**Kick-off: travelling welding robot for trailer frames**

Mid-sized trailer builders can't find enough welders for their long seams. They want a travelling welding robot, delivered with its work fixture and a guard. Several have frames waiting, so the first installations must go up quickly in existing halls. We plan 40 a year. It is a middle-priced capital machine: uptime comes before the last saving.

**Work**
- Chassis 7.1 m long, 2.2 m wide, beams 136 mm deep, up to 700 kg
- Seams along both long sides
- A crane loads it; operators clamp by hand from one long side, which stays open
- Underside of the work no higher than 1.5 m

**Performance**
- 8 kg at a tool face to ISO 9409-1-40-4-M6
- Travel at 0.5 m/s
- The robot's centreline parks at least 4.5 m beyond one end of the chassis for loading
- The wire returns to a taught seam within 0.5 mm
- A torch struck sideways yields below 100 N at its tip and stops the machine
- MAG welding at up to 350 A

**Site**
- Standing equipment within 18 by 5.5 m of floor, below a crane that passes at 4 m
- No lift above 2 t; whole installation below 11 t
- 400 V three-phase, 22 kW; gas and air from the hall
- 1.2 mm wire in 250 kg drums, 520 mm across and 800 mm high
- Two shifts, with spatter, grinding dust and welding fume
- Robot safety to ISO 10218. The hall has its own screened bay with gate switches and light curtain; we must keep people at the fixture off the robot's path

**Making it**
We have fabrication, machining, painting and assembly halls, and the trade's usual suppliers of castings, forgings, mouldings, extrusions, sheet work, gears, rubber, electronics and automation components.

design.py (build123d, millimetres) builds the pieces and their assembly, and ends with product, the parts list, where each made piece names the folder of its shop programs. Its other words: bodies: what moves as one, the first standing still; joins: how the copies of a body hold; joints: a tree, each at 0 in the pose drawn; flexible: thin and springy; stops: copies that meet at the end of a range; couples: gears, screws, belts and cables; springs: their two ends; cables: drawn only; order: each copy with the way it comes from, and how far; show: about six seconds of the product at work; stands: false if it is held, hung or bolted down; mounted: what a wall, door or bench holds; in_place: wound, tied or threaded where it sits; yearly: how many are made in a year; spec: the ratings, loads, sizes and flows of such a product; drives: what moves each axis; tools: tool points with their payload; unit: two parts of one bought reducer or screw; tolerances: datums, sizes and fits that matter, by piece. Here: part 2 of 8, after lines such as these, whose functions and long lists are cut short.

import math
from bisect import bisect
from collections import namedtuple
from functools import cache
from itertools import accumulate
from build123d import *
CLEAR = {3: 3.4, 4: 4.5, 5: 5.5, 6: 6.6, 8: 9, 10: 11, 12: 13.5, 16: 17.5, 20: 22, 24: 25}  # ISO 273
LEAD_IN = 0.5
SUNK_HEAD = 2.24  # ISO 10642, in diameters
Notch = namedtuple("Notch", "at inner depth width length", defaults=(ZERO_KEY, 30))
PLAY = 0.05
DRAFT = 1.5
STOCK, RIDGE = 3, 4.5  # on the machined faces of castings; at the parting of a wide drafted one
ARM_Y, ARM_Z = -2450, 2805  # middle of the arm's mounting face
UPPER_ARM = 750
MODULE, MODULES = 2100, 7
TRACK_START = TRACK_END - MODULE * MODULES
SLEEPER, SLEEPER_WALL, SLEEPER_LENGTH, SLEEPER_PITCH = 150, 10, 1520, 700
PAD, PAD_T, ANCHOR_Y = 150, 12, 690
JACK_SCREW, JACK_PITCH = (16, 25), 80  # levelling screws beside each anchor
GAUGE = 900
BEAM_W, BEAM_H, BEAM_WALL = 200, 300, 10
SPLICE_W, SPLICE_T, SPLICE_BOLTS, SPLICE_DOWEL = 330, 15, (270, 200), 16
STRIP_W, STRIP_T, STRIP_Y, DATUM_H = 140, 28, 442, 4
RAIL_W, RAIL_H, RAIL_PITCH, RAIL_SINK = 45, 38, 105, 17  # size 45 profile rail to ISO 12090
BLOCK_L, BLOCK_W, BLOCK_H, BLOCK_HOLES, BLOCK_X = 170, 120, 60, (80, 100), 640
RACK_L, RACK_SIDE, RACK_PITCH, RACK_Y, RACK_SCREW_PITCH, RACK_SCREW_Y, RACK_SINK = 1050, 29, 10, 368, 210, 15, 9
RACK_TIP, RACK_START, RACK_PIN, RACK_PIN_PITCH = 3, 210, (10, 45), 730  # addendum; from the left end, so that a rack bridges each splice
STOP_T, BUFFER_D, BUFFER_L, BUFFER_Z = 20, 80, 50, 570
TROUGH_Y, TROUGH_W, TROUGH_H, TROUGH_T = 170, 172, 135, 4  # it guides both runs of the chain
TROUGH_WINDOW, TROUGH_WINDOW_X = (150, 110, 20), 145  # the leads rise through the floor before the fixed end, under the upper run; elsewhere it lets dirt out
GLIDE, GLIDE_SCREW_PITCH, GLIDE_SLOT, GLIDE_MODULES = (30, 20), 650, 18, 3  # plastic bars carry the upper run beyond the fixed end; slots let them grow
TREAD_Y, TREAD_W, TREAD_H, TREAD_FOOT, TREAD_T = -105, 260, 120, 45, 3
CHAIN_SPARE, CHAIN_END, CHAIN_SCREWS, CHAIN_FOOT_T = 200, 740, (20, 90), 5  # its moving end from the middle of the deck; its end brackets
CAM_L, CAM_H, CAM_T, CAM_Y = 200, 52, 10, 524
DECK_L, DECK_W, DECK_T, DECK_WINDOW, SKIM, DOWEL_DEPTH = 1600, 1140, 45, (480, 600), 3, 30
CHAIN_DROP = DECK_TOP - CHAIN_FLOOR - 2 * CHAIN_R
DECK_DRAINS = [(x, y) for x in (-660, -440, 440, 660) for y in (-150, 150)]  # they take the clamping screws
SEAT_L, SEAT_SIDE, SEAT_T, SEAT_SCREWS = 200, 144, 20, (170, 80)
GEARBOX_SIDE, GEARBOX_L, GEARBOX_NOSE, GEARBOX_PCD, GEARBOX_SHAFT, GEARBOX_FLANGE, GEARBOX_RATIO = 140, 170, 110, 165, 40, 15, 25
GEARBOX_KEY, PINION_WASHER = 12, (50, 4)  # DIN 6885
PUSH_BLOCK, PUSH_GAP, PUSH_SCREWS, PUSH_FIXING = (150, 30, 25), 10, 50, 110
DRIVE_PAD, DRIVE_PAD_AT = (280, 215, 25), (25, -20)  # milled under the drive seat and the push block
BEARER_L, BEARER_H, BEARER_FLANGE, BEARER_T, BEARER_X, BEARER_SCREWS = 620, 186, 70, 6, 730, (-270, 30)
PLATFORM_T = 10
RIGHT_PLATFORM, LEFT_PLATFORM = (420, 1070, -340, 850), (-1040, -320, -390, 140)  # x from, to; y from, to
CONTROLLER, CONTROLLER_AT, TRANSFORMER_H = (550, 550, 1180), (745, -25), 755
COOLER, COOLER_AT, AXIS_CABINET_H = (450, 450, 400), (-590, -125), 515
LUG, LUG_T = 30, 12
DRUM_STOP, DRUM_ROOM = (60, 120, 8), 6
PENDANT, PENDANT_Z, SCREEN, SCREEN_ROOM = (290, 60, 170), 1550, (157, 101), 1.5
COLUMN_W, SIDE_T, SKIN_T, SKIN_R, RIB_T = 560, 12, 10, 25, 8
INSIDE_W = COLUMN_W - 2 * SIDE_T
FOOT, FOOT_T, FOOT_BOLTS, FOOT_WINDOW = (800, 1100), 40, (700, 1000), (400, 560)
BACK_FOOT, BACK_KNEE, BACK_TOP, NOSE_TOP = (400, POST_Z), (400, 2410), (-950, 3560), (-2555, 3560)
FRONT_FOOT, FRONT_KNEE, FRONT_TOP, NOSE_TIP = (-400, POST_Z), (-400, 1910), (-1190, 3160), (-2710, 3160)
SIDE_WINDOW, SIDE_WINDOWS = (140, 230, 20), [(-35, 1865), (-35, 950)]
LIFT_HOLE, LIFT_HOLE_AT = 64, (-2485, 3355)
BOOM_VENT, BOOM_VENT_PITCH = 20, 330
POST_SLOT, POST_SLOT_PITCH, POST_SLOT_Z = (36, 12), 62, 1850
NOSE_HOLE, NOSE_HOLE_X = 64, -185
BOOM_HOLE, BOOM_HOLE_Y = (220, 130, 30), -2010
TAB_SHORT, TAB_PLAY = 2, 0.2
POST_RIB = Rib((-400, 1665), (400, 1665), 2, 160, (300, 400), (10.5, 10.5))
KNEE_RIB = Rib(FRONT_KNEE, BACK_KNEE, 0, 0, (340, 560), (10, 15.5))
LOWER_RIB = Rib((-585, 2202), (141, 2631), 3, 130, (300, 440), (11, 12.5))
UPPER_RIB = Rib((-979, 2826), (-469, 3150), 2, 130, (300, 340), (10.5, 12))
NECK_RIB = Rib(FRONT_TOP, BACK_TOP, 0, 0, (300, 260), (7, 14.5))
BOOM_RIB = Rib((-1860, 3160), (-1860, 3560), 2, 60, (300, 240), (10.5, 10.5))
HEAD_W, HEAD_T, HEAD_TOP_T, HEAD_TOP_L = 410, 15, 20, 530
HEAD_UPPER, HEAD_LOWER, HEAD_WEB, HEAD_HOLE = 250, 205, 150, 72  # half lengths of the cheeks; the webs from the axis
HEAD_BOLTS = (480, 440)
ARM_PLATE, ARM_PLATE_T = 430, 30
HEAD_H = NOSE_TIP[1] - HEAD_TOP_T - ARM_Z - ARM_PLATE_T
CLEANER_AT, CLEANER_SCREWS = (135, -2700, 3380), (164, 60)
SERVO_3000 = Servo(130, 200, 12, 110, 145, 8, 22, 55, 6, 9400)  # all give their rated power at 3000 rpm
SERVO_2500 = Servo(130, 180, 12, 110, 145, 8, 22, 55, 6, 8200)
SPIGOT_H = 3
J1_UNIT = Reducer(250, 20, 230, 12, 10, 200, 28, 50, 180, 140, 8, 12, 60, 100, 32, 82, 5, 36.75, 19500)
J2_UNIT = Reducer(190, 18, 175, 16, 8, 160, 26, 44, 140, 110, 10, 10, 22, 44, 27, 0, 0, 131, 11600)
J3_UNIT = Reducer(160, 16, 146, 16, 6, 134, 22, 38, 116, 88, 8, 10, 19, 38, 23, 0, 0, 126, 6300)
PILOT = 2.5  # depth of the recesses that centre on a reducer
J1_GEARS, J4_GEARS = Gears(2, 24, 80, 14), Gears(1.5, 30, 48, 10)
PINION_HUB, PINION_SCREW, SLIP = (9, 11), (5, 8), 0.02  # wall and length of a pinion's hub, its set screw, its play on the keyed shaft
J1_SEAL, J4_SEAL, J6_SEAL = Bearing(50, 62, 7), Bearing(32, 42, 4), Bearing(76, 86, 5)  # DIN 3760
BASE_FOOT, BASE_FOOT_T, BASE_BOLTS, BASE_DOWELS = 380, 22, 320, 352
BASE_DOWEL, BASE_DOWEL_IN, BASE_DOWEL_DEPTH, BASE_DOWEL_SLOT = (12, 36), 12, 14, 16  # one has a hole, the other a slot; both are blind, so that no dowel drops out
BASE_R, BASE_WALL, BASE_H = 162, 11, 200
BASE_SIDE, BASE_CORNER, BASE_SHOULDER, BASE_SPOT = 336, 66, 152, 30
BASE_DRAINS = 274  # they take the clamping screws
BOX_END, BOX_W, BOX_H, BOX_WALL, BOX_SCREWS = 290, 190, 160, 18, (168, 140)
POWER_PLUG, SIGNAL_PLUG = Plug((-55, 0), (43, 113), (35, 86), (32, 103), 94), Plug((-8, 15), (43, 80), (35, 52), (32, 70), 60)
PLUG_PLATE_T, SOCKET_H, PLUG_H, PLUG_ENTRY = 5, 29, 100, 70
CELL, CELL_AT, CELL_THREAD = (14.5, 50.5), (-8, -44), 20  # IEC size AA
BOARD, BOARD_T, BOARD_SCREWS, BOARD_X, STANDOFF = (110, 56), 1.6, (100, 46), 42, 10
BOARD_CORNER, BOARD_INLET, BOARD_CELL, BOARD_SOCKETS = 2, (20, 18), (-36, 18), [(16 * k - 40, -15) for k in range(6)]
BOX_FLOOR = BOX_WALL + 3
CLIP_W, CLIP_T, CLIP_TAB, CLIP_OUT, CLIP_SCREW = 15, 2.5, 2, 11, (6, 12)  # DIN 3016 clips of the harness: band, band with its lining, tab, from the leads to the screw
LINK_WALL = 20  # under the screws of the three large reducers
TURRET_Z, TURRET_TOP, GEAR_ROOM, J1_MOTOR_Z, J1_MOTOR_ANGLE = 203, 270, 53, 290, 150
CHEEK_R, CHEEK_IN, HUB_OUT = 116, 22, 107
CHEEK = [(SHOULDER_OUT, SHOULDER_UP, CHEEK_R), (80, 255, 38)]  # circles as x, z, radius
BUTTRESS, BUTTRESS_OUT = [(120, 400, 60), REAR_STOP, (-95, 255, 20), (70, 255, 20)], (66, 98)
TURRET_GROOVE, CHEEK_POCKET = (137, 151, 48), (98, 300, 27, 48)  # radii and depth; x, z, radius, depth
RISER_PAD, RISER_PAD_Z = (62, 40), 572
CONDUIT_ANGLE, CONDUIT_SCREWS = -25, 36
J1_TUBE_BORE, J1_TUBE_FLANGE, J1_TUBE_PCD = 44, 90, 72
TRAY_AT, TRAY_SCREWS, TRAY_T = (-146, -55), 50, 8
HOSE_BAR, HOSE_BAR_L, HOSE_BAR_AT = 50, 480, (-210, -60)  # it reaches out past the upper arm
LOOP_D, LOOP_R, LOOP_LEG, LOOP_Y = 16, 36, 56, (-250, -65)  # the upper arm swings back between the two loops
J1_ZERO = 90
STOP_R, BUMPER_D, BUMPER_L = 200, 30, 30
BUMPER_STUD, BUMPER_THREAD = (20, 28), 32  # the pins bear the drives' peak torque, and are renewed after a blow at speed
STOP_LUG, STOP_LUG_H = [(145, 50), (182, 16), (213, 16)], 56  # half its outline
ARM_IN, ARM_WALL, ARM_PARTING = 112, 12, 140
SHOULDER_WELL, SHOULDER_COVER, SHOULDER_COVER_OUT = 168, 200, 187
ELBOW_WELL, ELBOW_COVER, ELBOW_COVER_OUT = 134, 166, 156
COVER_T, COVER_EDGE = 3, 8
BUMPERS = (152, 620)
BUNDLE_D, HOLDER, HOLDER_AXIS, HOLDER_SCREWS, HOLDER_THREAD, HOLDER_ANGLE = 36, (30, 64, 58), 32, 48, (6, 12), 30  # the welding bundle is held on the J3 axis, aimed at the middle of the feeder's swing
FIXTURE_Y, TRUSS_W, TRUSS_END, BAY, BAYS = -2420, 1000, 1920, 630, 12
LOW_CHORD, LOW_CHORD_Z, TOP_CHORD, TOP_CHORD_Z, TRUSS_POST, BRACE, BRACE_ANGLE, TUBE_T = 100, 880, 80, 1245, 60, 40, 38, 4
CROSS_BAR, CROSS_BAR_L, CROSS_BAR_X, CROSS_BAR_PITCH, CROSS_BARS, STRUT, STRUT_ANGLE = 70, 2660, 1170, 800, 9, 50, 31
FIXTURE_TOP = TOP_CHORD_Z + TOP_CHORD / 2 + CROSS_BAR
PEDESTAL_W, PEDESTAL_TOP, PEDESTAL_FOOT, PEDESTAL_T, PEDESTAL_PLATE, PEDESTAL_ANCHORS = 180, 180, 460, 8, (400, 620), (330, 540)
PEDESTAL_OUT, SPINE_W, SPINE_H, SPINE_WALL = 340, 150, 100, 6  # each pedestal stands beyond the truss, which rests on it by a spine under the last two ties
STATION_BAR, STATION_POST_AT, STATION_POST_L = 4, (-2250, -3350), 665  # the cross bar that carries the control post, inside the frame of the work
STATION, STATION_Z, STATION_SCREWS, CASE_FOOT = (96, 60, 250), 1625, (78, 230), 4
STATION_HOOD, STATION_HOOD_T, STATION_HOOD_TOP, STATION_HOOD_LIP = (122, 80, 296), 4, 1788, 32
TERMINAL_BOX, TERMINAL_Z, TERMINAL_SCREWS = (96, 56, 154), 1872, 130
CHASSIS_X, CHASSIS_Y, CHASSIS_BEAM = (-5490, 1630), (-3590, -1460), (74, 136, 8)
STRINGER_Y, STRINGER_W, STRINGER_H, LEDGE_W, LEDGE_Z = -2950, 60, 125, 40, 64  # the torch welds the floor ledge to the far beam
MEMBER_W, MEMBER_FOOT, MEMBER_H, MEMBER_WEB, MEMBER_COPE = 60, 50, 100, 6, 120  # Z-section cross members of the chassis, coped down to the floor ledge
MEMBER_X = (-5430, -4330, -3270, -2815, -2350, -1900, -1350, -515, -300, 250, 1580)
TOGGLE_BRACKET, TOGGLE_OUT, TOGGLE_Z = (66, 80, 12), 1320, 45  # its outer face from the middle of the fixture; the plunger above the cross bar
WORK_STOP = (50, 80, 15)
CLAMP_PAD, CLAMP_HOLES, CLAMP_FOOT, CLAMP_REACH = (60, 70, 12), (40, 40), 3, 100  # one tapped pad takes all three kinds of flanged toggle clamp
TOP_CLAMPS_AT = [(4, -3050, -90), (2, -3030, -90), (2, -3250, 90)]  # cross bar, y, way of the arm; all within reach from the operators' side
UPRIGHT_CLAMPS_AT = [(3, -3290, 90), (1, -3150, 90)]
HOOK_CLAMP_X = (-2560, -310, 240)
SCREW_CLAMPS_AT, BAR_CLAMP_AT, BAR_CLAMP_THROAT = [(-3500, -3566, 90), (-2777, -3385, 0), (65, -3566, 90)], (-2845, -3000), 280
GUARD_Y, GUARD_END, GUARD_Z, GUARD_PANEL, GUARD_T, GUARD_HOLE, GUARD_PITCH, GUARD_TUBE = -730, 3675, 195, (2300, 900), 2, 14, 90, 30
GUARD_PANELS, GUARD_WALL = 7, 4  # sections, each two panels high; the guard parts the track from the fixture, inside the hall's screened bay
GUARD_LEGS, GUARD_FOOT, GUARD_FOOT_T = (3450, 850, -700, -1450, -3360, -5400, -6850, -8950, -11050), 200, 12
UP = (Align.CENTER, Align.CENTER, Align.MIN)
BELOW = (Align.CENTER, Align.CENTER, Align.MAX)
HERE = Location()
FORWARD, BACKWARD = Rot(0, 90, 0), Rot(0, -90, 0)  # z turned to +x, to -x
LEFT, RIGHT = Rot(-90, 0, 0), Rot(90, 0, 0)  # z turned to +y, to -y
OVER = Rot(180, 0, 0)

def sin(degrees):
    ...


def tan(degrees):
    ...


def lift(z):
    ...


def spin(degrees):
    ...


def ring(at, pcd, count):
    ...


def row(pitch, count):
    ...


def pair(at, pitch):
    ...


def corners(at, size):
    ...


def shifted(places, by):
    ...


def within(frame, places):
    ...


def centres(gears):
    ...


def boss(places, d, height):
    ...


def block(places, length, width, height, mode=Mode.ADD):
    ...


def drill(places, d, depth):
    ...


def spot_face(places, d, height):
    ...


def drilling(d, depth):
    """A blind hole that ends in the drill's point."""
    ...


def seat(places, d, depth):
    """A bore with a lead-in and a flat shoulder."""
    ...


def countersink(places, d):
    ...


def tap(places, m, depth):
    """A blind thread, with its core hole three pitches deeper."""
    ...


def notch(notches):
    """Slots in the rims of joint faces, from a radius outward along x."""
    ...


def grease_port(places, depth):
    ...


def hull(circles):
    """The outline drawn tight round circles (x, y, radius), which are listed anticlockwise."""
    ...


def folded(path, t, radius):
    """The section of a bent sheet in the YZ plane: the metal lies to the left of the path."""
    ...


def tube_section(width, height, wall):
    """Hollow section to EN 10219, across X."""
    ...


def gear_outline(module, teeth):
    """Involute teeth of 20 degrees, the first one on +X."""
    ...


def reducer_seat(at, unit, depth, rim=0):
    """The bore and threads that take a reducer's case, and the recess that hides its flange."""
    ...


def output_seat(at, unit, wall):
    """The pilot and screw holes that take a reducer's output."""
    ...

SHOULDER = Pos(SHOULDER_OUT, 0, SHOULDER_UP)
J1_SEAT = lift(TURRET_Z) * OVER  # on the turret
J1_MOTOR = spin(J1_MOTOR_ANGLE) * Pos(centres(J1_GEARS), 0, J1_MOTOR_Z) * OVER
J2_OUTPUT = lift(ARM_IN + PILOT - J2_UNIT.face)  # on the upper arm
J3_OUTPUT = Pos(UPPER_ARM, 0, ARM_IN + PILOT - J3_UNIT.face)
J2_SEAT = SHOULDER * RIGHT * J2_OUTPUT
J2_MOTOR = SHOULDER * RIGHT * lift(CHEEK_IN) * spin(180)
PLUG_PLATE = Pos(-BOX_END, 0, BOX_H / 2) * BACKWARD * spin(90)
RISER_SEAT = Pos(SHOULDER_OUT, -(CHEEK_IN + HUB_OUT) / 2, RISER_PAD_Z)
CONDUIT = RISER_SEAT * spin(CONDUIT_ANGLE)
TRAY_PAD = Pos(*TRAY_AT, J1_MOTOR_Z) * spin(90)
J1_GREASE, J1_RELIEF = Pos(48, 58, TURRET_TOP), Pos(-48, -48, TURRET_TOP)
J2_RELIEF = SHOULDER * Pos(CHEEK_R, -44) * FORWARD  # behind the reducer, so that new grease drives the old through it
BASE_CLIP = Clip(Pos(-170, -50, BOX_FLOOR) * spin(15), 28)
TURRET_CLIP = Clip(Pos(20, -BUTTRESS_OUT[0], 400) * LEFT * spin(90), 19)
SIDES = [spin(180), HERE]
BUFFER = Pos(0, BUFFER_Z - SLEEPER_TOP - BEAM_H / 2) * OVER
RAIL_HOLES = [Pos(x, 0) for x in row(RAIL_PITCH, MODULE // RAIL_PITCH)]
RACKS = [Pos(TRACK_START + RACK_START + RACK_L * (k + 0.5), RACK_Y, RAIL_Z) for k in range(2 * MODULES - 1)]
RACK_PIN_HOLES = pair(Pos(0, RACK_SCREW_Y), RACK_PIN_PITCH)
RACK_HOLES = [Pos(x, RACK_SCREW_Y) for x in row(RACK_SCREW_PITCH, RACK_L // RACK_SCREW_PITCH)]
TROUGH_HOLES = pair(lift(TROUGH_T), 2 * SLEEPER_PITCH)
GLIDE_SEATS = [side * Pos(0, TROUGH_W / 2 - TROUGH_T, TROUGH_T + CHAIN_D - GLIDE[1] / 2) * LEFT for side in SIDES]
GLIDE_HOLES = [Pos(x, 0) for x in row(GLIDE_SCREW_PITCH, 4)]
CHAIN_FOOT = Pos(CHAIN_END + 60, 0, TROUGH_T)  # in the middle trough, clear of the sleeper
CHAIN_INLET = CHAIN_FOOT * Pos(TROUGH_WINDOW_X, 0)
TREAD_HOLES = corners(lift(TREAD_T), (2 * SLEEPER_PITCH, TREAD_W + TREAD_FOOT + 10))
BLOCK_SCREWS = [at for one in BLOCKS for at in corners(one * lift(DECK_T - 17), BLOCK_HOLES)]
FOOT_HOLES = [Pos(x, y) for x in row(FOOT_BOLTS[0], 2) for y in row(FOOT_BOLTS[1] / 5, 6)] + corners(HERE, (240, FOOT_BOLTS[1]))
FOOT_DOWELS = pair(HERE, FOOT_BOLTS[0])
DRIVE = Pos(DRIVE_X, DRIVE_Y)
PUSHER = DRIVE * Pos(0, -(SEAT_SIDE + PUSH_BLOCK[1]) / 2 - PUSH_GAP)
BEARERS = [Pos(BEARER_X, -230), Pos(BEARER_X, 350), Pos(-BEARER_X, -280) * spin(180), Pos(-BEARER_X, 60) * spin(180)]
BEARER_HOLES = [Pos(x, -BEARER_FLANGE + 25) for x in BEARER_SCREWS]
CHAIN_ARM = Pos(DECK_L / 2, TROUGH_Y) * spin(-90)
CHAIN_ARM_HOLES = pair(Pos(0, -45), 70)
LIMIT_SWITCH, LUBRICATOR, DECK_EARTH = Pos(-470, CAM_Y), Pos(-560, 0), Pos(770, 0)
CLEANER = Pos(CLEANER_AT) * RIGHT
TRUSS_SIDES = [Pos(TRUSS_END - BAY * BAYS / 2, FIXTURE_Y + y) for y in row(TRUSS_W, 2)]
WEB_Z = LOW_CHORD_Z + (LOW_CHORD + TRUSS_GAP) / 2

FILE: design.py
TRUSS_POSTS = [side * Pos(x, 0, WEB_Z) * FORWARD for side in TRUSS_SIDES for x in row(BAY, BAYS + 1)]
BRACES = [side * Pos(x, 0, WEB_Z) * SIDES[k % 2] * Rot(0, -BRACE_ANGLE, 0) for side in TRUSS_SIDES for k, x in enumerate(row(BAY, BAYS))]
TIES = [Pos(TRUSS_END - 2 * BAY * k, FIXTURE_Y, LOW_CHORD_Z) * spin(90) for k in range(BAYS // 2 + 1)]
BARS = [Pos(CROSS_BAR_X - CROSS_BAR_PITCH * k, FIXTURE_Y) * spin(90) for k in range(CROSS_BARS)]
STRUT_L = (FIXTURE_TOP - CROSS_BAR - LOW_CHORD_Z) / sin(STRUT_ANGLE)
STRUTS = [bar * side * Pos((TRUSS_W + LOW_CHORD) / 2, 0, LOW_CHORD_Z) * Rot(0, -STRUT_ANGLE, 0) * Pos(STRUT_L / 2, 0) for bar in BARS for side in SIDES]
TOGGLES = [Pos(bar.position.X, FIXTURE_Y - TOGGLE_OUT, FIXTURE_TOP + TOGGLE_Z) * RIGHT for bar in BARS[::2]]
END_STOP_BAR = 5  # the cross bar under the chassis' fourth member
WORK_STOPS = shifted([*(Pos(bar.position.X, CHASSIS_Y[1] + CHASSIS_BEAM[0] / 2) * spin(90) for bar in BARS[::2]), Pos(MEMBER_X[3], FIXTURE_Y) * spin(180)], Pos(0, WORK_STOP[2] / 2, FIXTURE_TOP) * RIGHT)
TOP_CLAMPS, UPRIGHT_CLAMPS = ([Pos(BARS[bar].position.X, y, FIXTURE_TOP + z) * spin(turn) for bar, y, turn in places] for places, z in ((TOP_CLAMPS_AT, MEMBER_H), (UPRIGHT_CLAMPS_AT, CLAMP_PAD[2])))
HOOK_CLAMPS = shifted([*(Pos(x, STRINGER_Y) for x in HOOK_CLAMP_X), Pos(CROSS_BAR_X + (CROSS_BAR + CLAMP_PAD[0]) / 2, CHASSIS_Y[0] - CHASSIS_BEAM[0] / 2)], lift(FIXTURE_TOP - CLAMP_PAD[1] / 2) * RIGHT)
CLAMP_PADS = TOP_CLAMPS + UPRIGHT_CLAMPS + HOOK_CLAMPS
CLAMP_SCREWS = [at for pad in CLAMP_PADS for at in corners(pad * lift(CLAMP_FOOT), CLAMP_HOLES)]
CLAMP_RISER_L = MEMBER_H - CLAMP_PAD[2]
SCREW_CLAMPS = [Pos(x, y, FIXTURE_TOP) * spin(turn) for x, y, turn in SCREW_CLAMPS_AT]
BAR_CLAMP = Pos(*BAR_CLAMP_AT, FIXTURE_TOP) * spin(180)
STATION_POST = Pos(*STATION_POST_AT, FIXTURE_TOP - CROSS_BAR + STATION_POST_L / 2) * RIGHT * spin(90)  # x up, z to the front
STATION_SIDE = STATION_POST_AT[0] + TRUSS_POST / 2
STATION_ARM_L = BARS[STATION_BAR].position.X - CROSS_BAR / 2 - STATION_SIDE
HOOD = Pos(STATION_SIDE + STATION_HOOD[0] / 2, STATION_POST_AT[1], STATION_HOOD_TOP)
BUTTONS = Pos(STATION_SIDE + STATION[0] / 2 + 2, STATION_POST_AT[1], STATION_Z) * RIGHT
BUTTON_FACE = BUTTONS * lift(STATION[1])
TERMINALS = Pos(STATION_POST_AT[0], STATION_POST_AT[1] - TRUSS_POST / 2, TERMINAL_Z) * RIGHT
STATION_HOLES, TERMINAL_HOLES = corners(HERE, STATION_SCREWS), pair(spin(90), TERMINAL_SCREWS)
PEDESTALS = [Pos(x, FIXTURE_Y) for x in (TRUSS_END + PEDESTAL_OUT, TRUSS_END - BAY * BAYS - PEDESTAL_OUT)]
PEDESTAL_H = LOW_CHORD_Z - LOW_CHORD / 2 - SPINE_H - PAD_T
SPINE_L = 2 * BAY + PEDESTAL_OUT + (LOW_CHORD + PEDESTAL_W) / 2
SPINES = [at * side * Pos((SPINE_L - PEDESTAL_W) / 2, 0, PAD_T + PEDESTAL_H + SPINE_H / 2) for at, side in zip(PEDESTALS, SIDES)]
PEDESTAL_HOLES = [at for one in PEDESTALS for at in corners(one, PEDESTAL_ANCHORS)]
GUARD_L = GUARD_PANEL[0] * GUARD_PANELS
GUARD_LEG_L = GUARD_Z + 2 * GUARD_PANEL[1] - GUARD_FOOT_T
GUARD_COLUMNS, GUARD_ROWS = row(GUARD_PITCH, GUARD_PANEL[0] // GUARD_PITCH), row(GUARD_PITCH, GUARD_PANEL[1] // GUARD_PITCH - 1)
STRAP_HOLES = pair(HERE, GUARD_PANEL[0] - 2 * GUARD_COLUMNS[-1])


# ================================================================ stock shapes
def sawn(width, height, wall, length, start=0, end=0):
    """A length of hollow section along X, with its ends bevelled."""
    with BuildPart() as tube:
        extrude(tube_section(width, height, wall), amount=length / 2 + height, both=True)
        split(bisect_by=Plane((-length / 2, 0, 0), z_dir=(1, 0, -tan(start))))
        split(bisect_by=Plane((length / 2, 0, 0), z_dir=(-1, 0, tan(end))))
    return tube.part


def plate(length, width, t, holes=(), d=0, corner=8):
    with BuildPart() as flat:
        with BuildSketch():
            RectangleRounded(length, width, corner)
        extrude(amount=t)
        if holes:
            drill(shifted(holes, lift(t)), d, t)
    return flat.part


Fold = namedtuple("Fold", "path t radius width")
TROUGH_FOLD = Fold([(-TROUGH_W / 2, TROUGH_H), (-TROUGH_W / 2, 0), (TROUGH_W / 2, 0), (TROUGH_W / 2, TROUGH_H)], TROUGH_T, 5, MODULE - 4)
TREAD_FOLD = Fold([(-TREAD_W / 2 - TREAD_FOOT, 0), (-TREAD_W / 2, 0), (-TREAD_W / 2, TREAD_H), (TREAD_W / 2, TREAD_H), (TREAD_W / 2, 0), (TREAD_W / 2 + TREAD_FOOT, 0)], TREAD_T, 4, MODULE - 4)
BEARER_FOLD = Fold([(-BEARER_FLANGE, 0), (0, 0), (0, BEARER_H - BEARER_T), (BEARER_FLANGE, BEARER_H - BEARER_T)], BEARER_T, 8, BEARER_L)
CHAIN_ARM_FOLD = Fold([(-80, 0), (10, 0), (10, -CHAIN_DROP), (-80, -CHAIN_DROP)], 6, 8, 120)
NOSE_END = tuple(Vector(NOSE_TIP) + (Vector(NOSE_TOP) - Vector(NOSE_TIP)).normalized() * 1.5 * SKIN_T)[:2]
OUTER_FOLD = Fold([BACK_FOOT, BACK_KNEE, BACK_TOP, NOSE_TOP, NOSE_END], SKIN_T, SKIN_R, INSIDE_W)
INNER_FOLD = Fold([NOSE_TIP, FRONT_TOP, FRONT_KNEE, FRONT_FOOT], SKIN_T, SKIN_R, INSIDE_W)
CRADLE_FOLD = Fold([(-PENDANT[1] - 12, 28), (-PENDANT[1] - 12, 0), (0, 0), (0, 70)], 4, 4, PENDANT[0] + 6)
SHELF_Z = 3470
SHELF_Y = NOSE_TOP[0] + (NOSE_TIP[0] - NOSE_TOP[0]) * (NOSE_TOP[1] - SHELF_Z) / (NOSE_TOP[1] - NOSE_TIP[1])
SHELF_FOLD = Fold([(CLEANER_AT[1] + 8, 3320), (CLEANER_AT[1] + 8, SHELF_Z), (SHELF_Y, SHELF_Z)], 8, 10, 260)
CONDUIT_FOLD = Fold([(-18, 0), (135, 0), (135, 46)], 4, 5, 56)
PEDESTAL_FOLD = Fold([(PEDESTAL_FOOT / 2, 1.6), (PEDESTAL_TOP / 2, PEDESTAL_H), (0, PEDESTAL_H)], PEDESTAL_T, 12, PEDESTAL_W)
HOOD_FOLD = Fold([(-STATION_HOOD[1], -STATION_HOOD_LIP), (-STATION_HOOD[1], 0), (0, 0), (0, -STATION_HOOD[2])], STATION_HOOD_T, 5, STATION_HOOD[0])


def bent(fold, holes=(), d=0):
    with BuildPart() as sheet:
        extrude(folded(fold.path, fold.t, fold.radius), amount=fold.width / 2, both=True)
        if holes:
            drill(holes, d, fold.t)
    return sheet.part


def turned(profile):
    """A piece revolved about Z from its half section (radius, z)."""
    with BuildPart() as piece:
        with BuildSketch(Plane.XZ):
            Polygon(*profile, align=None)
        revolve(axis=Axis.Z)
    return piece.part


def stepped(steps, start, bore=0):
    """The half section of a shaft with chamfered ends, from its steps (diameter, z at which it ends)."""
    points = [(d / 2, z) for (d, end), begin in zip(steps, [start] + [z for _, z in steps]) for z in (begin, end)]
    (r0, z0), (r1, z1) = points[0], points[-1]
    return [(bore / 2, z0), (r0 - LEAD_IN, z0), (r0, z0 + LEAD_IN), *points[1:-1], (r1, z1 - LEAD_IN), (r1 - LEAD_IN, z1), (bore / 2, z1)]


def cushion(outline, start, end, edge):
    """A cast wall between two distances from the arm's middle plane, with rounded edges."""
    with BuildPart() as wall:
        extrude(RIGHT * lift(start) * outline, amount=end - start, dir=(0, -1, 0))
        fillet(wall.faces().filter_by(Axis.Y).edges(), edge)
    return wall.part


def drafted(at, length, width, corner, height, edge=0):
    """A cast pad or box that narrows away from the parting."""
    with BuildPart() as pad:
        with BuildSketch(Plane(at)):
            RectangleRounded(length, width, corner)
        extrude(amount=height, taper=DRAFT)
        if edge:
            fillet(pad.faces().sort_by(at.z_axis)[-1].edges(), edge)
    return pad.part


# ================================================================ track
def make_sleeper():
    anchors = pair(lift(SLEEPER_WALL - SLEEPER / 2), 2 * ANCHOR_Y)
    with BuildPart() as sleeper:
        add(sawn(SLEEPER, SLEEPER, SLEEPER_WALL, SLEEPER_LENGTH - SLEEPER, 45, -45))
        drill(anchors, CLEAR[20], SLEEPER_WALL)
        drill([at for one in anchors for at in pair(one * spin(90), JACK_PITCH)], JACK_SCREW[0], SLEEPER_WALL)
        drill([Pos(TREAD_Y + at.position.Y, 0, SLEEPER / 2) for at in TREAD_HOLES[:2]], 8, SLEEPER_WALL)
        drill(Pos(TROUGH_Y, 0, SLEEPER / 2), 5, SLEEPER_WALL)
    return sleeper.part


def make_levelling_plate():
    return plate(PAD, PAD, PAD_T, [HERE], CLEAR[20])


def make_track_beam():
    return sawn(BEAM_W, BEAM_H, BEAM_WALL, MODULE - 2 * SPLICE_T)


def flange_blank(t=SPLICE_T):
    with BuildPart() as blank:
        add(plate(SPLICE_W, BEAM_H, t))
        drill(lift(t), 60, t)  # vent
    return blank.part


def make_joint_flange():
    with BuildPart() as flange:
        add(flange_blank())
        drill(corners(lift(SPLICE_T), SPLICE_BOLTS), CLEAR[16], SPLICE_T)
        drill(pair(lift(SPLICE_T), SPLICE_BOLTS[0]), SPLICE_DOWEL, SPLICE_T)
    return flange.part


def strip_section(inward):
    """The rail lies against one side of a raised datum land, and the rack against the other."""
    land = (GAUGE - RAIL_W) / 2 - (RACK_Y + RACK_SIDE - RACK_TIP)
    with BuildPart() as strip:
        with Locations((0, inward * (GAUGE / 2 - STRIP_Y))):
            Box(MODULE, STRIP_W, STRIP_T, align=BELOW)
        block(Pos(0, inward * (RAIL_W + land) / 2), MODULE, land, DATUM_H)
        drill(RAIL_HOLES, 12, STRIP_T)
    return strip.part


def make_rail_strip():
    return strip_section(1)


def under_the_racks(holes):
    """Where the holes of two racks fall in one module."""
    return [Pos(((rack * at).position.X - TRACK_START) % MODULE - MODULE / 2, RACK_Y + RACK_SCREW_Y - GAUGE / 2) for rack in RACKS[:2] for at in holes]


def make_rack_strip():
    with BuildPart() as strip:
        add(strip_section(-1))
        drill(under_the_racks(RACK_HOLES), 8, STRIP_T)
        drill(under_the_racks(RACK_PIN_HOLES), RACK_PIN[0], STRIP_T)
    return strip.part


def make_end_stop():
    top = BUFFER.position.Y + BUFFER_D / 2
    with BuildPart() as stop:
        with BuildSketch() as outline:
            Polygon((-SPLICE_W / 2, -BEAM_H / 2), (SPLICE_W / 2, -BEAM_H / 2), (SPLICE_W / 2, BEAM_H / 2), (BUFFER_D, top), (-BUFFER_D, top), (-SPLICE_W / 2, BEAM_H / 2), align=None)
            fillet(outline.vertices(), 10)
        extrude(amount=STOP_T)
        drill(corners(lift(STOP_T), SPLICE_BOLTS), CLEAR[16], STOP_T)
        drill(BUFFER, 12, STOP_T)
    return stop.part


def make_chain_trough():
    with BuildPart() as trough:
        add(bent(TROUGH_FOLD))
        for wall in GLIDE_SEATS:
            with BuildSketch(Plane(wall)):
                with Locations(GLIDE_HOLES):
                    SlotOverall(GLIDE_SLOT, CLEAR[6])
            extrude(amount=TROUGH_T, mode=Mode.SUBTRACT)
        with BuildSketch(Plane(CHAIN_INLET)):
            RectangleRounded(*TROUGH_WINDOW)
        extrude(amount=-TROUGH_T, mode=Mode.SUBTRACT)
        drill(TROUGH_HOLES, CLEAR[5], TROUGH_T)
        countersink(TROUGH_HOLES, 5 * SUNK_HEAD)
        drill(corners(CHAIN_FOOT, CHAIN_SCREWS), 5, TROUGH_T)
    return trough.part


def make_tread_plate():
    return bent(TREAD_FOLD, TREAD_HOLES, CLEAR[8])


def make_limit_cam():
    with BuildPart() as cam:
        with BuildSketch():
            Trapezoid(CAM_L, CAM_H, 60, align=(Align.CENTER, Align.MIN))
        extrude(amount=CAM_T)
    return cam.part


# ================================================================ carriage
def deck_blank():
    with BuildPart() as blank:
        with BuildSketch():
            RectangleRounded(DECK_L, DECK_W, 40)
            RectangleRounded(*DECK_WINDOW, 60, mode=Mode.SUBTRACT)
            with Locations(DRIVE):
                Circle(GEARBOX_NOSE / 2 + 5, mode=Mode.SUBTRACT)
        extrude(amount=DECK_T)
    return blank.part


def make_deck():
    top = lift(DECK_T)
    with BuildPart() as deck:
        add(deck_blank())
        block(pair(spin(90), GAUGE), BLOCK_W + 4, DECK_L, SKIM, Mode.SUBTRACT)  # seats of the guide blocks
        block(lift(DECK_T - SKIM), FOOT[0] + 10, DECK_W, SKIM, Mode.SUBTRACT)  # seat of the column
        with BuildSketch(Plane(top * DRIVE * Pos(DRIVE_PAD_AT))):
            RectangleRounded(*DRIVE_PAD)
        extrude(amount=-SKIM, mode=Mode.SUBTRACT)
        drill(BLOCK_SCREWS, CLEAR[12], DECK_T)
        spot_face(BLOCK_SCREWS, 20, DECK_T)
        drill(within(top, FOOT_HOLES), 24, DECK_T)
        drill([top * Pos(at) for at in DECK_DRAINS], CLEAR[6], DECK_T)
        with Locations(within(top, FOOT_DOWELS)):  # blind, so that no dowel drops onto the track
            add(drilling(20, DOWEL_DEPTH), mode=Mode.SUBTRACT)
        drill(within(top, corners(DRIVE, SEAT_SCREWS) + pair(PUSHER, PUSH_FIXING) + within(CHAIN_ARM, CHAIN_ARM_HOLES) + [one * at for one in BEARERS for at in BEARER_HOLES]), 12, DECK_T)
        tap(pair(LIMIT_SWITCH * OVER, 36) + pair(LUBRICATOR * OVER, 110), 5, 13)
        tap(top * DECK_EARTH, 8, 18)
    return deck.part


def make_drive_seat():
    with BuildPart() as drive_seat:
        with BuildSketch():
            RectangleRounded(SEAT_L, SEAT_SIDE, 12)
            with Locations(corners(HERE, SEAT_SCREWS)):
                SlotCenterToCenter(6, CLEAR[12], rotation=90, mode=Mode.SUBTRACT)  # sets the tooth clearance
        extrude(amount=SEAT_T)
        seat(lift(SEAT_T), GEARBOX_NOSE, SEAT_T)
        drill(ring(lift(SEAT_T), GEARBOX_PCD, 4), 10, SEAT_T)
    return drive_seat.part


def make_push_block():
    length, width, height = PUSH_BLOCK
    with BuildPart() as push_block:
        Box(length, width, height, align=UP)
        drill(pair(lift(height), PUSH_FIXING), CLEAR[12], height)
        drill(pair(Pos(0, -width / 2, height / 2) * RIGHT, PUSH_SCREWS), 10, width)
    return push_block.part


def make_bearer():
    return bent(BEARER_FOLD, shifted(BEARER_HOLES, lift(BEARER_T)), CLEAR[12])


def lug_holes(at, size):
    return corners(at, (size[0] + LUG, size[1] - 100))


def platform(edges, at, size):
    x0, x1, y0, y1 = edges
    with BuildPart() as floor:
        with BuildSketch():
            with Locations(((x0 + x1) / 2, (y0 + y1) / 2)):
                RectangleRounded(x1 - x0, y1 - y0, 30)
        extrude(amount=PLATFORM_T)
        drill(lug_holes(Pos(*at, PLATFORM_T), size), 8, PLATFORM_T)
    return floor.part


def make_right_platform():
    return platform(RIGHT_PLATFORM, CONTROLLER_AT, CONTROLLER)


def make_left_platform():
    return platform(LEFT_PLATFORM, COOLER_AT, COOLER)


def upright_stop(foot, height, t):
    with BuildPart() as stop:
        with BuildSketch():
            Polygon((0, 0), (foot, 0), (foot / 2, height), (foot / 4, height), (0, height - foot / 2), align=None)  # the top leads the load in
        extrude(amount=t)
    return stop.part


def make_drum_stop():
    return upright_stop(*DRUM_STOP)


def make_pinion_washer():
    return sleeve(CLEAR[12], PINION_WASHER[0], 0, PINION_WASHER[1])


def make_chain_arm():
    with BuildPart() as arm:
        add(bent(CHAIN_ARM_FOLD, shifted(CHAIN_ARM_HOLES, lift(CHAIN_ARM_FOLD.t)), CLEAR[12]))
        drill(corners(Pos(0, CHAIN_END - DECK_L / 2, -CHAIN_DROP) * spin(90), CHAIN_SCREWS), 5, CHAIN_ARM_FOLD.t)
    return arm.part


# ================================================================ column and head
def foot_blank(t=FOOT_T):
    with BuildPart() as blank:
        with BuildSketch(Plane.XY.offset(FOOT_T)):
            RectangleRounded(*FOOT, 40)
            RectangleRounded(*FOOT_WINDOW, 60, mode=Mode.SUBTRACT)
        extrude(amount=-t)
    return blank.part


def make_column_foot():
    with BuildPart() as foot:
        add(foot_blank())
        drill(shifted(FOOT_HOLES, lift(FOOT_T)), CLEAR[24], FOOT_T)
        drill(shifted(FOOT_DOWELS, lift(FOOT_T)), 20, FOOT_T)
    return foot.part


def rib_line(rib):
    """A diaphragm's middle on the side plate, turned along it, and its length."""
    inner, outer = Vector(rib.inner), Vector(rib.outer)
    way = (outer - inner).normalized()
    inner, outer = inner + way * rib.ends[0], outer - way * rib.ends[1]
    return Pos((inner + outer) / 2) * spin(math.degrees(math.atan2(way.Y, way.X))), (outer - inner).length


def rib_place(rib):
    return Plane.YZ.location * rib_line(rib)[0] * RIGHT * lift(-RIB_T / 2)


def rib_tabs(rib):
    return [Pos(x, 0) for x in row(rib_line(rib)[1] / max(rib.tabs, 1), rib.tabs)]


def diaphragm(rib):
    with BuildPart() as web:
        with BuildSketch() as outline:
            Rectangle(rib_line(rib)[1], INSIDE_W)
            chamfer(outline.vertices(), 15)  # clears the corner welds
            if rib.tabs:
                with Locations(rib_tabs(rib)):
                    Rectangle(rib.tab, COLUMN_W - 2 * TAB_SHORT)
            RectangleRounded(*rib.hole[::-1], 60, mode=Mode.SUBTRACT)  # cable way
        extrude(amount=RIB_T)
    return web.part


def side_plate(points, ribs, windows=()):
    with BuildPart() as side:
        with BuildSketch():
            Polygon(*points, align=None)
            for rib in ribs:
                with Locations(within(rib_line(rib)[0], rib_tabs(rib))):
                    SlotCenterToCenter(rib.tab + TAB_PLAY, SIDE_T, mode=Mode.SUBTRACT)
            for at in windows:
                with Locations(at):
                    RectangleRounded(*SIDE_WINDOW, mode=Mode.SUBTRACT)
        extrude(amount=SIDE_T)
    return side.part


def make_post_side():
    return side_plate([FRONT_FOOT, BACK_FOOT, BACK_KNEE, FRONT_KNEE], [POST_RIB], SIDE_WINDOWS)


def make_slope_side():
    return side_plate([FRONT_KNEE, BACK_KNEE, BACK_TOP, FRONT_TOP], [LOWER_RIB, UPPER_RIB])


def make_boom_side():
    with BuildPart() as side:
        add(side_plate([FRONT_TOP, BACK_TOP, NOSE_TOP, NOSE_TIP], [BOOM_RIB]))
        drill(Pos(*LIFT_HOLE_AT, SIDE_T), LIFT_HOLE, SIDE_T)
        drill(pair(rib_line(BOOM_RIB)[0] * Pos(0, 2 * BOOM_VENT, SIDE_T), BOOM_VENT_PITCH), BOOM_VENT, SIDE_T)
    return side.part


def make_post_diaphragm():
    return diaphragm(POST_RIB)


def make_knee_diaphragm():
    return diaphragm(KNEE_RIB)


def make_lower_diaphragm():
    return diaphragm(LOWER_RIB)


def make_upper_diaphragm():
    return diaphragm(UPPER_RIB)


def make_neck_diaphragm():
    return diaphragm(NECK_RIB)


def make_boom_diaphragm():
    return diaphragm(BOOM_RIB)


def nose_hole():
    top, tip = Vector(NOSE_HOLE_X, *NOSE_TOP), Vector(NOSE_HOLE_X, *NOSE_TIP)
    return Plane((top + tip) / 2, z_dir=(tip - top).cross(Vector(1, 0, 0))).location


def make_outer_skin():
    return bent(OUTER_FOLD, [nose_hole()], NOSE_HOLE)


def make_inner_skin():
    with BuildPart() as skin:
        add(bent(INNER_FOLD))
        with BuildSketch(Plane.XY.offset(NOSE_TIP[1])):
            with Locations((0, BOOM_HOLE_Y)):
                RectangleRounded(*BOOM_HOLE)
        extrude(amount=SKIN_T, mode=Mode.SUBTRACT)
        with BuildSketch(Plane(Pos(0, FRONT_FOOT[0], POST_SLOT_Z) * LEFT)):
            with GridLocations(POST_SLOT_PITCH, 0, 4, 1):
                SlotOverall(*POST_SLOT)
        extrude(amount=SKIN_T, mode=Mode.SUBTRACT)
        drill(corners(Pos(0, ARM_Y, NOSE_TIP[1]) * OVER, HEAD_BOLTS), 12, SKIN_T)
    return skin.part


def make_head_top():
    with BuildPart() as top:
        add(plate(COLUMN_W, HEAD_TOP_L, HEAD_TOP_T, [HERE], 200))
        drill(corners(lift(HEAD_TOP_T), HEAD_BOLTS), CLEAR[12], HEAD_TOP_T)
    return top.part


def make_head_cheek():
    with BuildPart() as cheek:
        with BuildSketch():
            Polygon((-HEAD_LOWER, 0), (HEAD_LOWER, 0), (HEAD_UPPER, HEAD_H), (-HEAD_UPPER, HEAD_H), align=None)
        extrude(amount=HEAD_T)
    return cheek.part


def make_head_web():
    return plate(HEAD_W - 2 * HEAD_T, HEAD_H, HEAD_T, [HERE], HEAD_HOLE)


def arm_plate_blank(t=ARM_PLATE_T):
    with BuildPart() as blank:
        with BuildSketch(Plane.XY.offset(ARM_PLATE_T)):
            RectangleRounded(ARM_PLATE, ARM_PLATE, 15)
            Circle(100, mode=Mode.SUBTRACT)
        extrude(amount=-t)
    return blank.part


def make_arm_plate():
    with BuildPart() as pad:
        add(arm_plate_blank())
        drill(corners(lift(ARM_PLATE_T), (BASE_BOLTS, BASE_BOLTS)), 16, ARM_PLATE_T)
        drill(pair(lift(ARM_PLATE_T), BASE_DOWELS), BASE_DOWEL[0], ARM_PLATE_T)
    return pad.part


def make_pendant_cradle():
    return bent(CRADLE_FOLD)


def make_cradle_cheek():
    (front, lip), (_, back) = CRADLE_FOLD.path[0], CRADLE_FOLD.path[-1]
    with BuildPart() as cheek:
        with BuildSketch() as outline:
            Polygon((front, 0), (0, 0), (0, (lip + back) / 2), (front, (lip + back) / 2), align=None)
            fillet(outline.vertices(), 2 * CRADLE_FOLD.t)
        extrude(amount=CRADLE_FOLD.t)
    return cheek.part


def make_cleaner_shelf():
    return bent(SHELF_FOLD, corners(Pos(-CLEANER_AT[0], 0) * CLEANER, CLEANER_SCREWS), 8)


# ================================================================ base and turret
BASE_DECK = TURRET_Z - J1_UNIT.face - LINK_WALL
STOP_PAD = Pos(-STOP_R, 0, BASE_H)
BASE_BOLT_SEATS = corners(lift(BASE_FOOT_T), (BASE_BOLTS, BASE_BOLTS))


@cache
def base_outside():
    floor, top, inside, pad = TURRET_Z - J1_UNIT.face - 1, BASE_H + STOCK, BASE_R - BASE_WALL, TURRET_Z - J1_UNIT.face + PILOT + STOCK
    parting = lift(-STOCK)
    with BuildPart() as base:
        add(drafted(parting, BASE_SIDE, BASE_SIDE, BASE_CORNER, BASE_SHOULDER + STOCK))
        with Locations(lift(BASE_SHOULDER)):
            Cone(BASE_R + 1, BASE_R, top - BASE_SHOULDER, align=UP)
        add(drafted(parting, BASE_FOOT, BASE_FOOT, 28, BASE_FOOT_T + STOCK + 2, 3))
        add(drafted(parting * Pos(-(BOX_END + 20) / 2, 0), BOX_END + 20, BOX_W + 8, 12, BOX_H + STOCK, 6))  # connector box
        split(bisect_by=Plane(PLUG_PLATE * lift(0.4)), keep=Keep.BOTTOM)
        add(drafted(parting * Pos(-STOP_R + 30, 0), 112, 48, 20, top + STOCK))  # post of the J1 stop
        with BuildSketch(Plane.XZ) as well:
            Polygon((0, pad), (J1_UNIT.out / 2 + 10, pad), (J1_UNIT.out / 2 + 14, floor), (inside - 2, floor), (inside, top), (0, top), align=None)
            fillet(well.vertices().filter_by_position(Axis.Y, floor - 1, floor + 1), 4)
        revolve(axis=Axis.Z, mode=Mode.SUBTRACT)
    return base.part


@cache
def base_room():
    with BuildPart() as room:
        add(drafted(lift(-20), BASE_SIDE - 2 * BASE_WALL, BASE_SIDE - 2 * BASE_WALL, BASE_CORNER - BASE_WALL, BASE_DECK + 18, 10))
        with BuildSketch(Plane(PLUG_PLATE * lift(20))):
            RectangleRounded(BOX_W - 2 * BOX_WALL, BOX_H - 2 * BOX_FLOOR, 15)
        extrude(amount=-(BOX_END - 100))
    return room.part


@cache
def base_casting():
    with BuildPart() as casting:
        add(base_outside())
        add(base_room(), mode=Mode.SUBTRACT)
    return casting.part


BASE_NOTCHES = [Notch(spin(J1_ZERO) * lift(BASE_H), BASE_R - 20, 6)]
BASE_SLOTS = [Notch(OVER * spin(90), (BASE_DOWELS - BASE_DOWEL_SLOT) / 2, BASE_DOWEL_DEPTH, BASE_DOWEL[0] + PLAY, BASE_DOWEL_SLOT)]

def make_base():
    under = lift(BASE_DECK) * OVER
    with BuildPart() as base:
        add(base_casting())
        split(bisect_by=Plane.XY)
        split(bisect_by=Plane.XY.offset(BASE_H), keep=Keep.BOTTOM)
        split(bisect_by=Plane(PLUG_PLATE), keep=Keep.BOTTOM)
        spot_face(lift(TURRET_Z - J1_UNIT.face + PILOT), J1_UNIT.out + 40, STOCK)
        spot_face(under, J1_UNIT.out_pcd + 30, STOCK)
        output_seat(J1_SEAT, J1_UNIT, LINK_WALL)
        seat(under, J1_SEAL.bore, LINK_WALL)
        tap(ring(under, J1_TUBE_PCD, 4), 5, 12)
        spot_face(BASE_BOLT_SEATS, BASE_SPOT, STOCK)
        drill(BASE_BOLT_SEATS, CLEAR[16], BASE_FOOT_T)
        drill(Pos(0, BASE_DOWELS / 2) * OVER, BASE_DOWEL[0], BASE_DOWEL_DEPTH)
        drill(BASE_CLIP.at, CLIP_SCREW[0], BOX_FLOOR)
        tap(corners(PLUG_PLATE, BOX_SCREWS), 5, 13)
        tap(STOP_PAD, BUMPER_STUD[0], BUMPER_THREAD)
        drill(ring(lift(BASE_H), BASE_DRAINS, 8), CLEAR[6], BASE_H / 2)
        notch(BASE_NOTCHES + BASE_SLOTS)
    return base.part


BOARD_SEAT = Pos(BOARD_X, 0) * spin(-90) * OVER
PLATE_EARTH = Pos(-28, -48) * OVER
PLUGS = [Pos(*plug.at, PLUG_PLATE_T) for plug in (POWER_PLUG, SIGNAL_PLUG)]
PLUG_SCREWS = corners(PLUGS[0], POWER_PLUG.screws) + corners(PLUGS[1], SIGNAL_PLUG.screws)
CELL_SEAT = Pos(*CELL_AT, PLUG_PLATE_T)


def make_connector_plate():
    with BuildPart() as lid:
        add(plate(BOX_W, BOX_H - 2, PLUG_PLATE_T, corners(HERE, BOX_SCREWS), CLEAR[5]))
        with BuildSketch():
            for plug in (POWER_PLUG, SIGNAL_PLUG):
                with Locations(plug.at):
                    RectangleRounded(*plug.cut_out, 2)
        extrude(amount=PLUG_PLATE_T, mode=Mode.SUBTRACT)
        drill(PLUG_SCREWS, 4, PLUG_PLATE_T)
        drill(CELL_SEAT, CELL_THREAD + 0.5, PLUG_PLATE_T)
        drill(corners(BOARD_SEAT, BOARD_SCREWS), 3, PLUG_PLATE_T)
        drill(PLATE_EARTH, 5, PLUG_PLATE_T)
    return lid.part


def make_battery_board():
    return plate(*BOARD, BOARD_T, corners(HERE, BOARD_SCREWS), 3.2, BOARD_CORNER)


def j1_tube_blank():
    return turned(stepped([(J1_TUBE_FLANGE, 0), (J1_SEAL.bore - PLAY, TURRET_TOP + 4 - BASE_DECK)], -6, J1_TUBE_BORE))


def make_j1_cable_tube():
    with BuildPart() as tube:
        add(j1_tube_blank())
        drill(ring(HERE, J1_TUBE_PCD, 4), CLEAR[5], 6)
    return tube.part


def servo_pad(at, servo):
    with BuildPart() as pad:
        with BuildSketch(Plane(at * lift(-STOCK))):
            RectangleRounded(servo.frame + 2, servo.frame + 2, servo.frame / 8)
        extrude(amount=12)
    return pad.part


def servo_seat(at, servo, wall):
    """The spigot and threads of a servo that drives its reducer directly."""
    seat(at * OVER, servo.spigot, SPIGOT_H + 1)
    drill(at * OVER, servo.shaft + 8, wall)
    drill(ring(at * OVER, servo.pcd, 4), servo.screw, wall)


@cache
def turret_outside():
    parting = TURRET_Z - STOCK
    with BuildPart() as turret:
        with Locations(lift(parting)):
            Cone(BASE_R, BASE_R - 3, TURRET_TOP - parting, align=UP)
        fillet(turret.edges().sort_by(Axis.Z)[-1], 12)
        add(drafted(spin(J1_MOTOR_ANGLE) * Pos(centres(J1_GEARS), 0, parting), SERVO_2500.frame + 8, SERVO_2500.frame + 8, 20, J1_MOTOR_Z + STOCK - parting))
        add(drafted(Pos(*TRAY_AT, parting) * spin(90), TRAY_SCREWS + 26, 28, 12, J1_MOTOR_Z + STOCK - parting))
        with BuildSketch(Plane.XY.offset(parting)) as lug:
            Polygon(*((x, -y) for x, y in STOP_LUG), *STOP_LUG[::-1], align=None)
            fillet(lug.vertices(), 6)
        extrude(amount=STOP_LUG_H, taper=DRAFT)
        add(cushion(hull(CHEEK), CHEEK_IN + 4, HUB_OUT - 3, 14))
        add(cushion(hull(BUTTRESS), *BUTTRESS_OUT, 10))
        boss(SHOULDER * RIGHT * lift(HUB_OUT - 20), 2 * CHEEK_R - 10, 20 + STOCK)
        add(servo_pad(J2_MOTOR, SERVO_3000))
        add(drafted(RISER_SEAT * lift(-20), *RISER_PAD, 8, 20 + STOCK))
        with BuildSketch(Plane.YZ.offset(96)):  # curved web under the shoulder motor
            with BuildLine():
                Polyline((-CHEEK_IN - 14, 356), (-CHEEK_IN - 14, TURRET_TOP - 12), (100, TURRET_TOP - 12))
                RadiusArc((100, TURRET_TOP - 12), (-CHEEK_IN - 14, 356), -190)
            make_face()
        extrude(amount=16)
    return turret.part


@cache
def turret_rooms():
    with BuildPart() as gear_room:
        boss(lift(TURRET_Z - 20), J1_UNIT.body - 2 * STOCK, GEAR_ROOM + 20 - STOCK)
        fillet(gear_room.edges().sort_by(Axis.Z)[-1], 4)
    with BuildPart() as groove:
        add(sleeve(2 * TURRET_GROOVE[0], 2 * TURRET_GROOVE[1], TURRET_Z - 20, TURRET_Z + TURRET_GROOVE[2]))
        fillet(groove.faces().sort_by(Axis.Z)[-1].edges(), 5)
    with BuildPart() as pocket:
        x, z, radius, depth = CHEEK_POCKET
        boss(Pos(x, depth - HUB_OUT, z) * RIGHT, 2 * radius, depth + 20)
        fillet(pocket.edges().sort_by(Axis.Y)[-1], 10)
    with BuildPart() as hub_room:
        boss(J2_SEAT * lift(STOCK), J2_UNIT.od - 4, 60)
        boss(J2_SEAT * lift(-J2_UNIT.depth), J2_UNIT.body - 2 * STOCK, 60)
    return gear_room.part, groove.part, pocket.part, hub_room.part


@cache
def turret_casting():
    with BuildPart() as casting:
        add(turret_outside())
        add(turret_rooms(), mode=Mode.SUBTRACT)
    return casting.part


TURRET_NOTCHES = [Notch(spin(J1_ZERO) * J1_SEAT, BASE_R - 20, 6), Notch(SHOULDER * RIGHT * lift(HUB_OUT), J2_UNIT.od / 2 - 5, 6)]


def make_turret():
    floor = J2_UNIT.depth + PILOT
    with BuildPart() as turret:
        add(turret_casting())
        split(bisect_by=Plane.XY.offset(TURRET_Z))
        reducer_seat(J1_SEAT, J1_UNIT, GEAR_ROOM)
        seat(J1_SEAT * lift(-GEAR_ROOM), J1_SEAL.outside, J1_SEAL.width)
        drill(J1_SEAT, J1_SEAL.bore + 2, TURRET_TOP - TURRET_Z)
        block(J1_MOTOR * OVER, SERVO_2500.frame + 8, SERVO_2500.frame + 8, STOCK, Mode.SUBTRACT)
        seat(J1_MOTOR * OVER, SERVO_2500.spigot, SPIGOT_H + 1)
        drill(J1_MOTOR * OVER, J1_GEARS.module * (J1_GEARS.pinion + 5), SERVO_2500.reach + 2)
        tap(ring(J1_MOTOR * OVER, SERVO_2500.pcd, 4), 8, 21)
        block(TRAY_PAD, TRAY_SCREWS + 26, 30, STOCK, Mode.SUBTRACT)
        tap(pair(TRAY_PAD, TRAY_SCREWS), 8, 17)
        drill([J1_GREASE, J1_RELIEF], 8, TURRET_TOP - TURRET_Z - GEAR_ROOM)
        spot_face(SHOULDER * RIGHT * lift(HUB_OUT), 2 * CHEEK_R, STOCK)
        reducer_seat(J2_SEAT, J2_UNIT, floor, HUB_OUT - J2_OUTPUT.position.Z)
        block(J2_MOTOR * OVER, SERVO_3000.frame + 4, SERVO_3000.frame + 4, STOCK, Mode.SUBTRACT)
        servo_seat(J2_MOTOR, SERVO_3000, J2_OUTPUT.position.Z - floor - CHEEK_IN)
        block(RISER_SEAT, RISER_PAD[0] + 4, RISER_PAD[1] + 4, STOCK, Mode.SUBTRACT)
        tap(pair(CONDUIT, CONDUIT_SCREWS), 6, 14)
        tap(TURRET_CLIP.at, *CLIP_SCREW)
        grease_port(J2_RELIEF, CHEEK_R - J2_UNIT.body / 2 + 4)
        notch(TURRET_NOTCHES)
    return turret.part


def pinion_screw(servo):
    return Pos(0, servo.shaft / 2 + PINION_SCREW[1], PINION_HUB[1] / 2) * LEFT


def pinion(gears, servo):
    wall, hub = PINION_HUB
    length = hub + gears.width + 4
    with BuildPart() as gear:
        extrude(lift(hub) * gear_outline(gears.module, gears.pinion), amount=length - hub, dir=(0, 0, 1))
        boss(HERE, servo.shaft + 2 * wall, hub)
        seat(OVER, servo.shaft, length)
        Box(servo.shaft / 2 + servo.key / 2 - 0.2, servo.key, length, align=(Align.MIN, Align.CENTER, Align.MIN), mode=Mode.SUBTRACT)  # DIN 6885
        drill(pinion_screw(servo) * lift(wall - PINION_SCREW[1]), PINION_SCREW[0], wall + 2)
    return gear.part


def wheel(gears, unit):
    length = gears.width + PILOT
    with BuildPart() as gear:
        extrude(gear_outline(gears.module, gears.wheel), amount=length, dir=(0, 0, 1))
        seat(OVER, unit.hub, PILOT)
        drill(OVER, unit.bore, length)
        drill(ring(lift(length), unit.in_pcd, 6), CLEAR[unit.in_screw], length)
    return gear.part


def make_j1_pinion():
    return pinion(J1_GEARS, SERVO_2500)


def make_j1_wheel():
    return wheel(J1_GEARS, J1_UNIT)


def make_hose_arm():
    """The foot of the hose bar."""
    reach = TRAY_AT[0] - HOSE_BAR_AT[0] + HOSE_BAR / 2
    with BuildPart() as arm:
        extrude(hull([(-TRAY_SCREWS / 2, 0, 14), (TRAY_SCREWS / 2, 0, 14), (TRAY_SCREWS, reach, 10), (-TRAY_SCREWS, reach, 10)]), amount=TRAY_T, dir=(0, 0, 1))
        drill(pair(lift(TRAY_T), TRAY_SCREWS), CLEAR[8], TRAY_T)
    return arm.part


def make_hose_bar():
    return sawn(HOSE_BAR, HOSE_BAR, TUBE_T, HOSE_BAR_L)


def make_hose_loop():
    return bent_round(LOOP_D, 0, LOOP_LEG, LOOP_R, 180, LOOP_LEG)


CONDUIT_EYE, CONDUIT_HOLE = Pos(0, CONDUIT_FOLD.path[-1][0], 28) * LEFT, 18


def make_conduit_bracket():
    with BuildPart() as bracket:
        add(bent(CONDUIT_FOLD, pair(lift(CONDUIT_FOLD.t), CONDUIT_SCREWS), CLEAR[6]))
        drill(CONDUIT_EYE, CONDUIT_HOLE, CONDUIT_FOLD.t)
    return bracket.part


# ================================================================ upper arm
Hub = namedtuple("Hub", "at output unit well cover out")
HUBS = [Hub(HERE, J2_OUTPUT, J2_UNIT, SHOULDER_WELL, SHOULDER_COVER, SHOULDER_COVER_OUT), Hub(Pos(UPPER_ARM, 0), J3_OUTPUT, J3_UNIT, ELBOW_WELL, ELBOW_COVER, ELBOW_COVER_OUT)]
WELL_FLOOR = lift(ARM_IN + PILOT + LINK_WALL)
BUMPER_SEATS = [Pos(x, 0, ARM_IN) * OVER for x in BUMPERS]
ELBOW_LID = Pos(UPPER_ARM, 0, ELBOW_COVER_OUT)
HOLDER_SEAT = lift(COVER_T) * spin(HOLDER_ANGLE)  # on the elbow cover
HOLDER_HOLES = pair(spin(90) * OVER, HOLDER_SCREWS)


def cover_screws(at, hub):
    return ring(at, hub.cover - 2 * COVER_EDGE, 6)
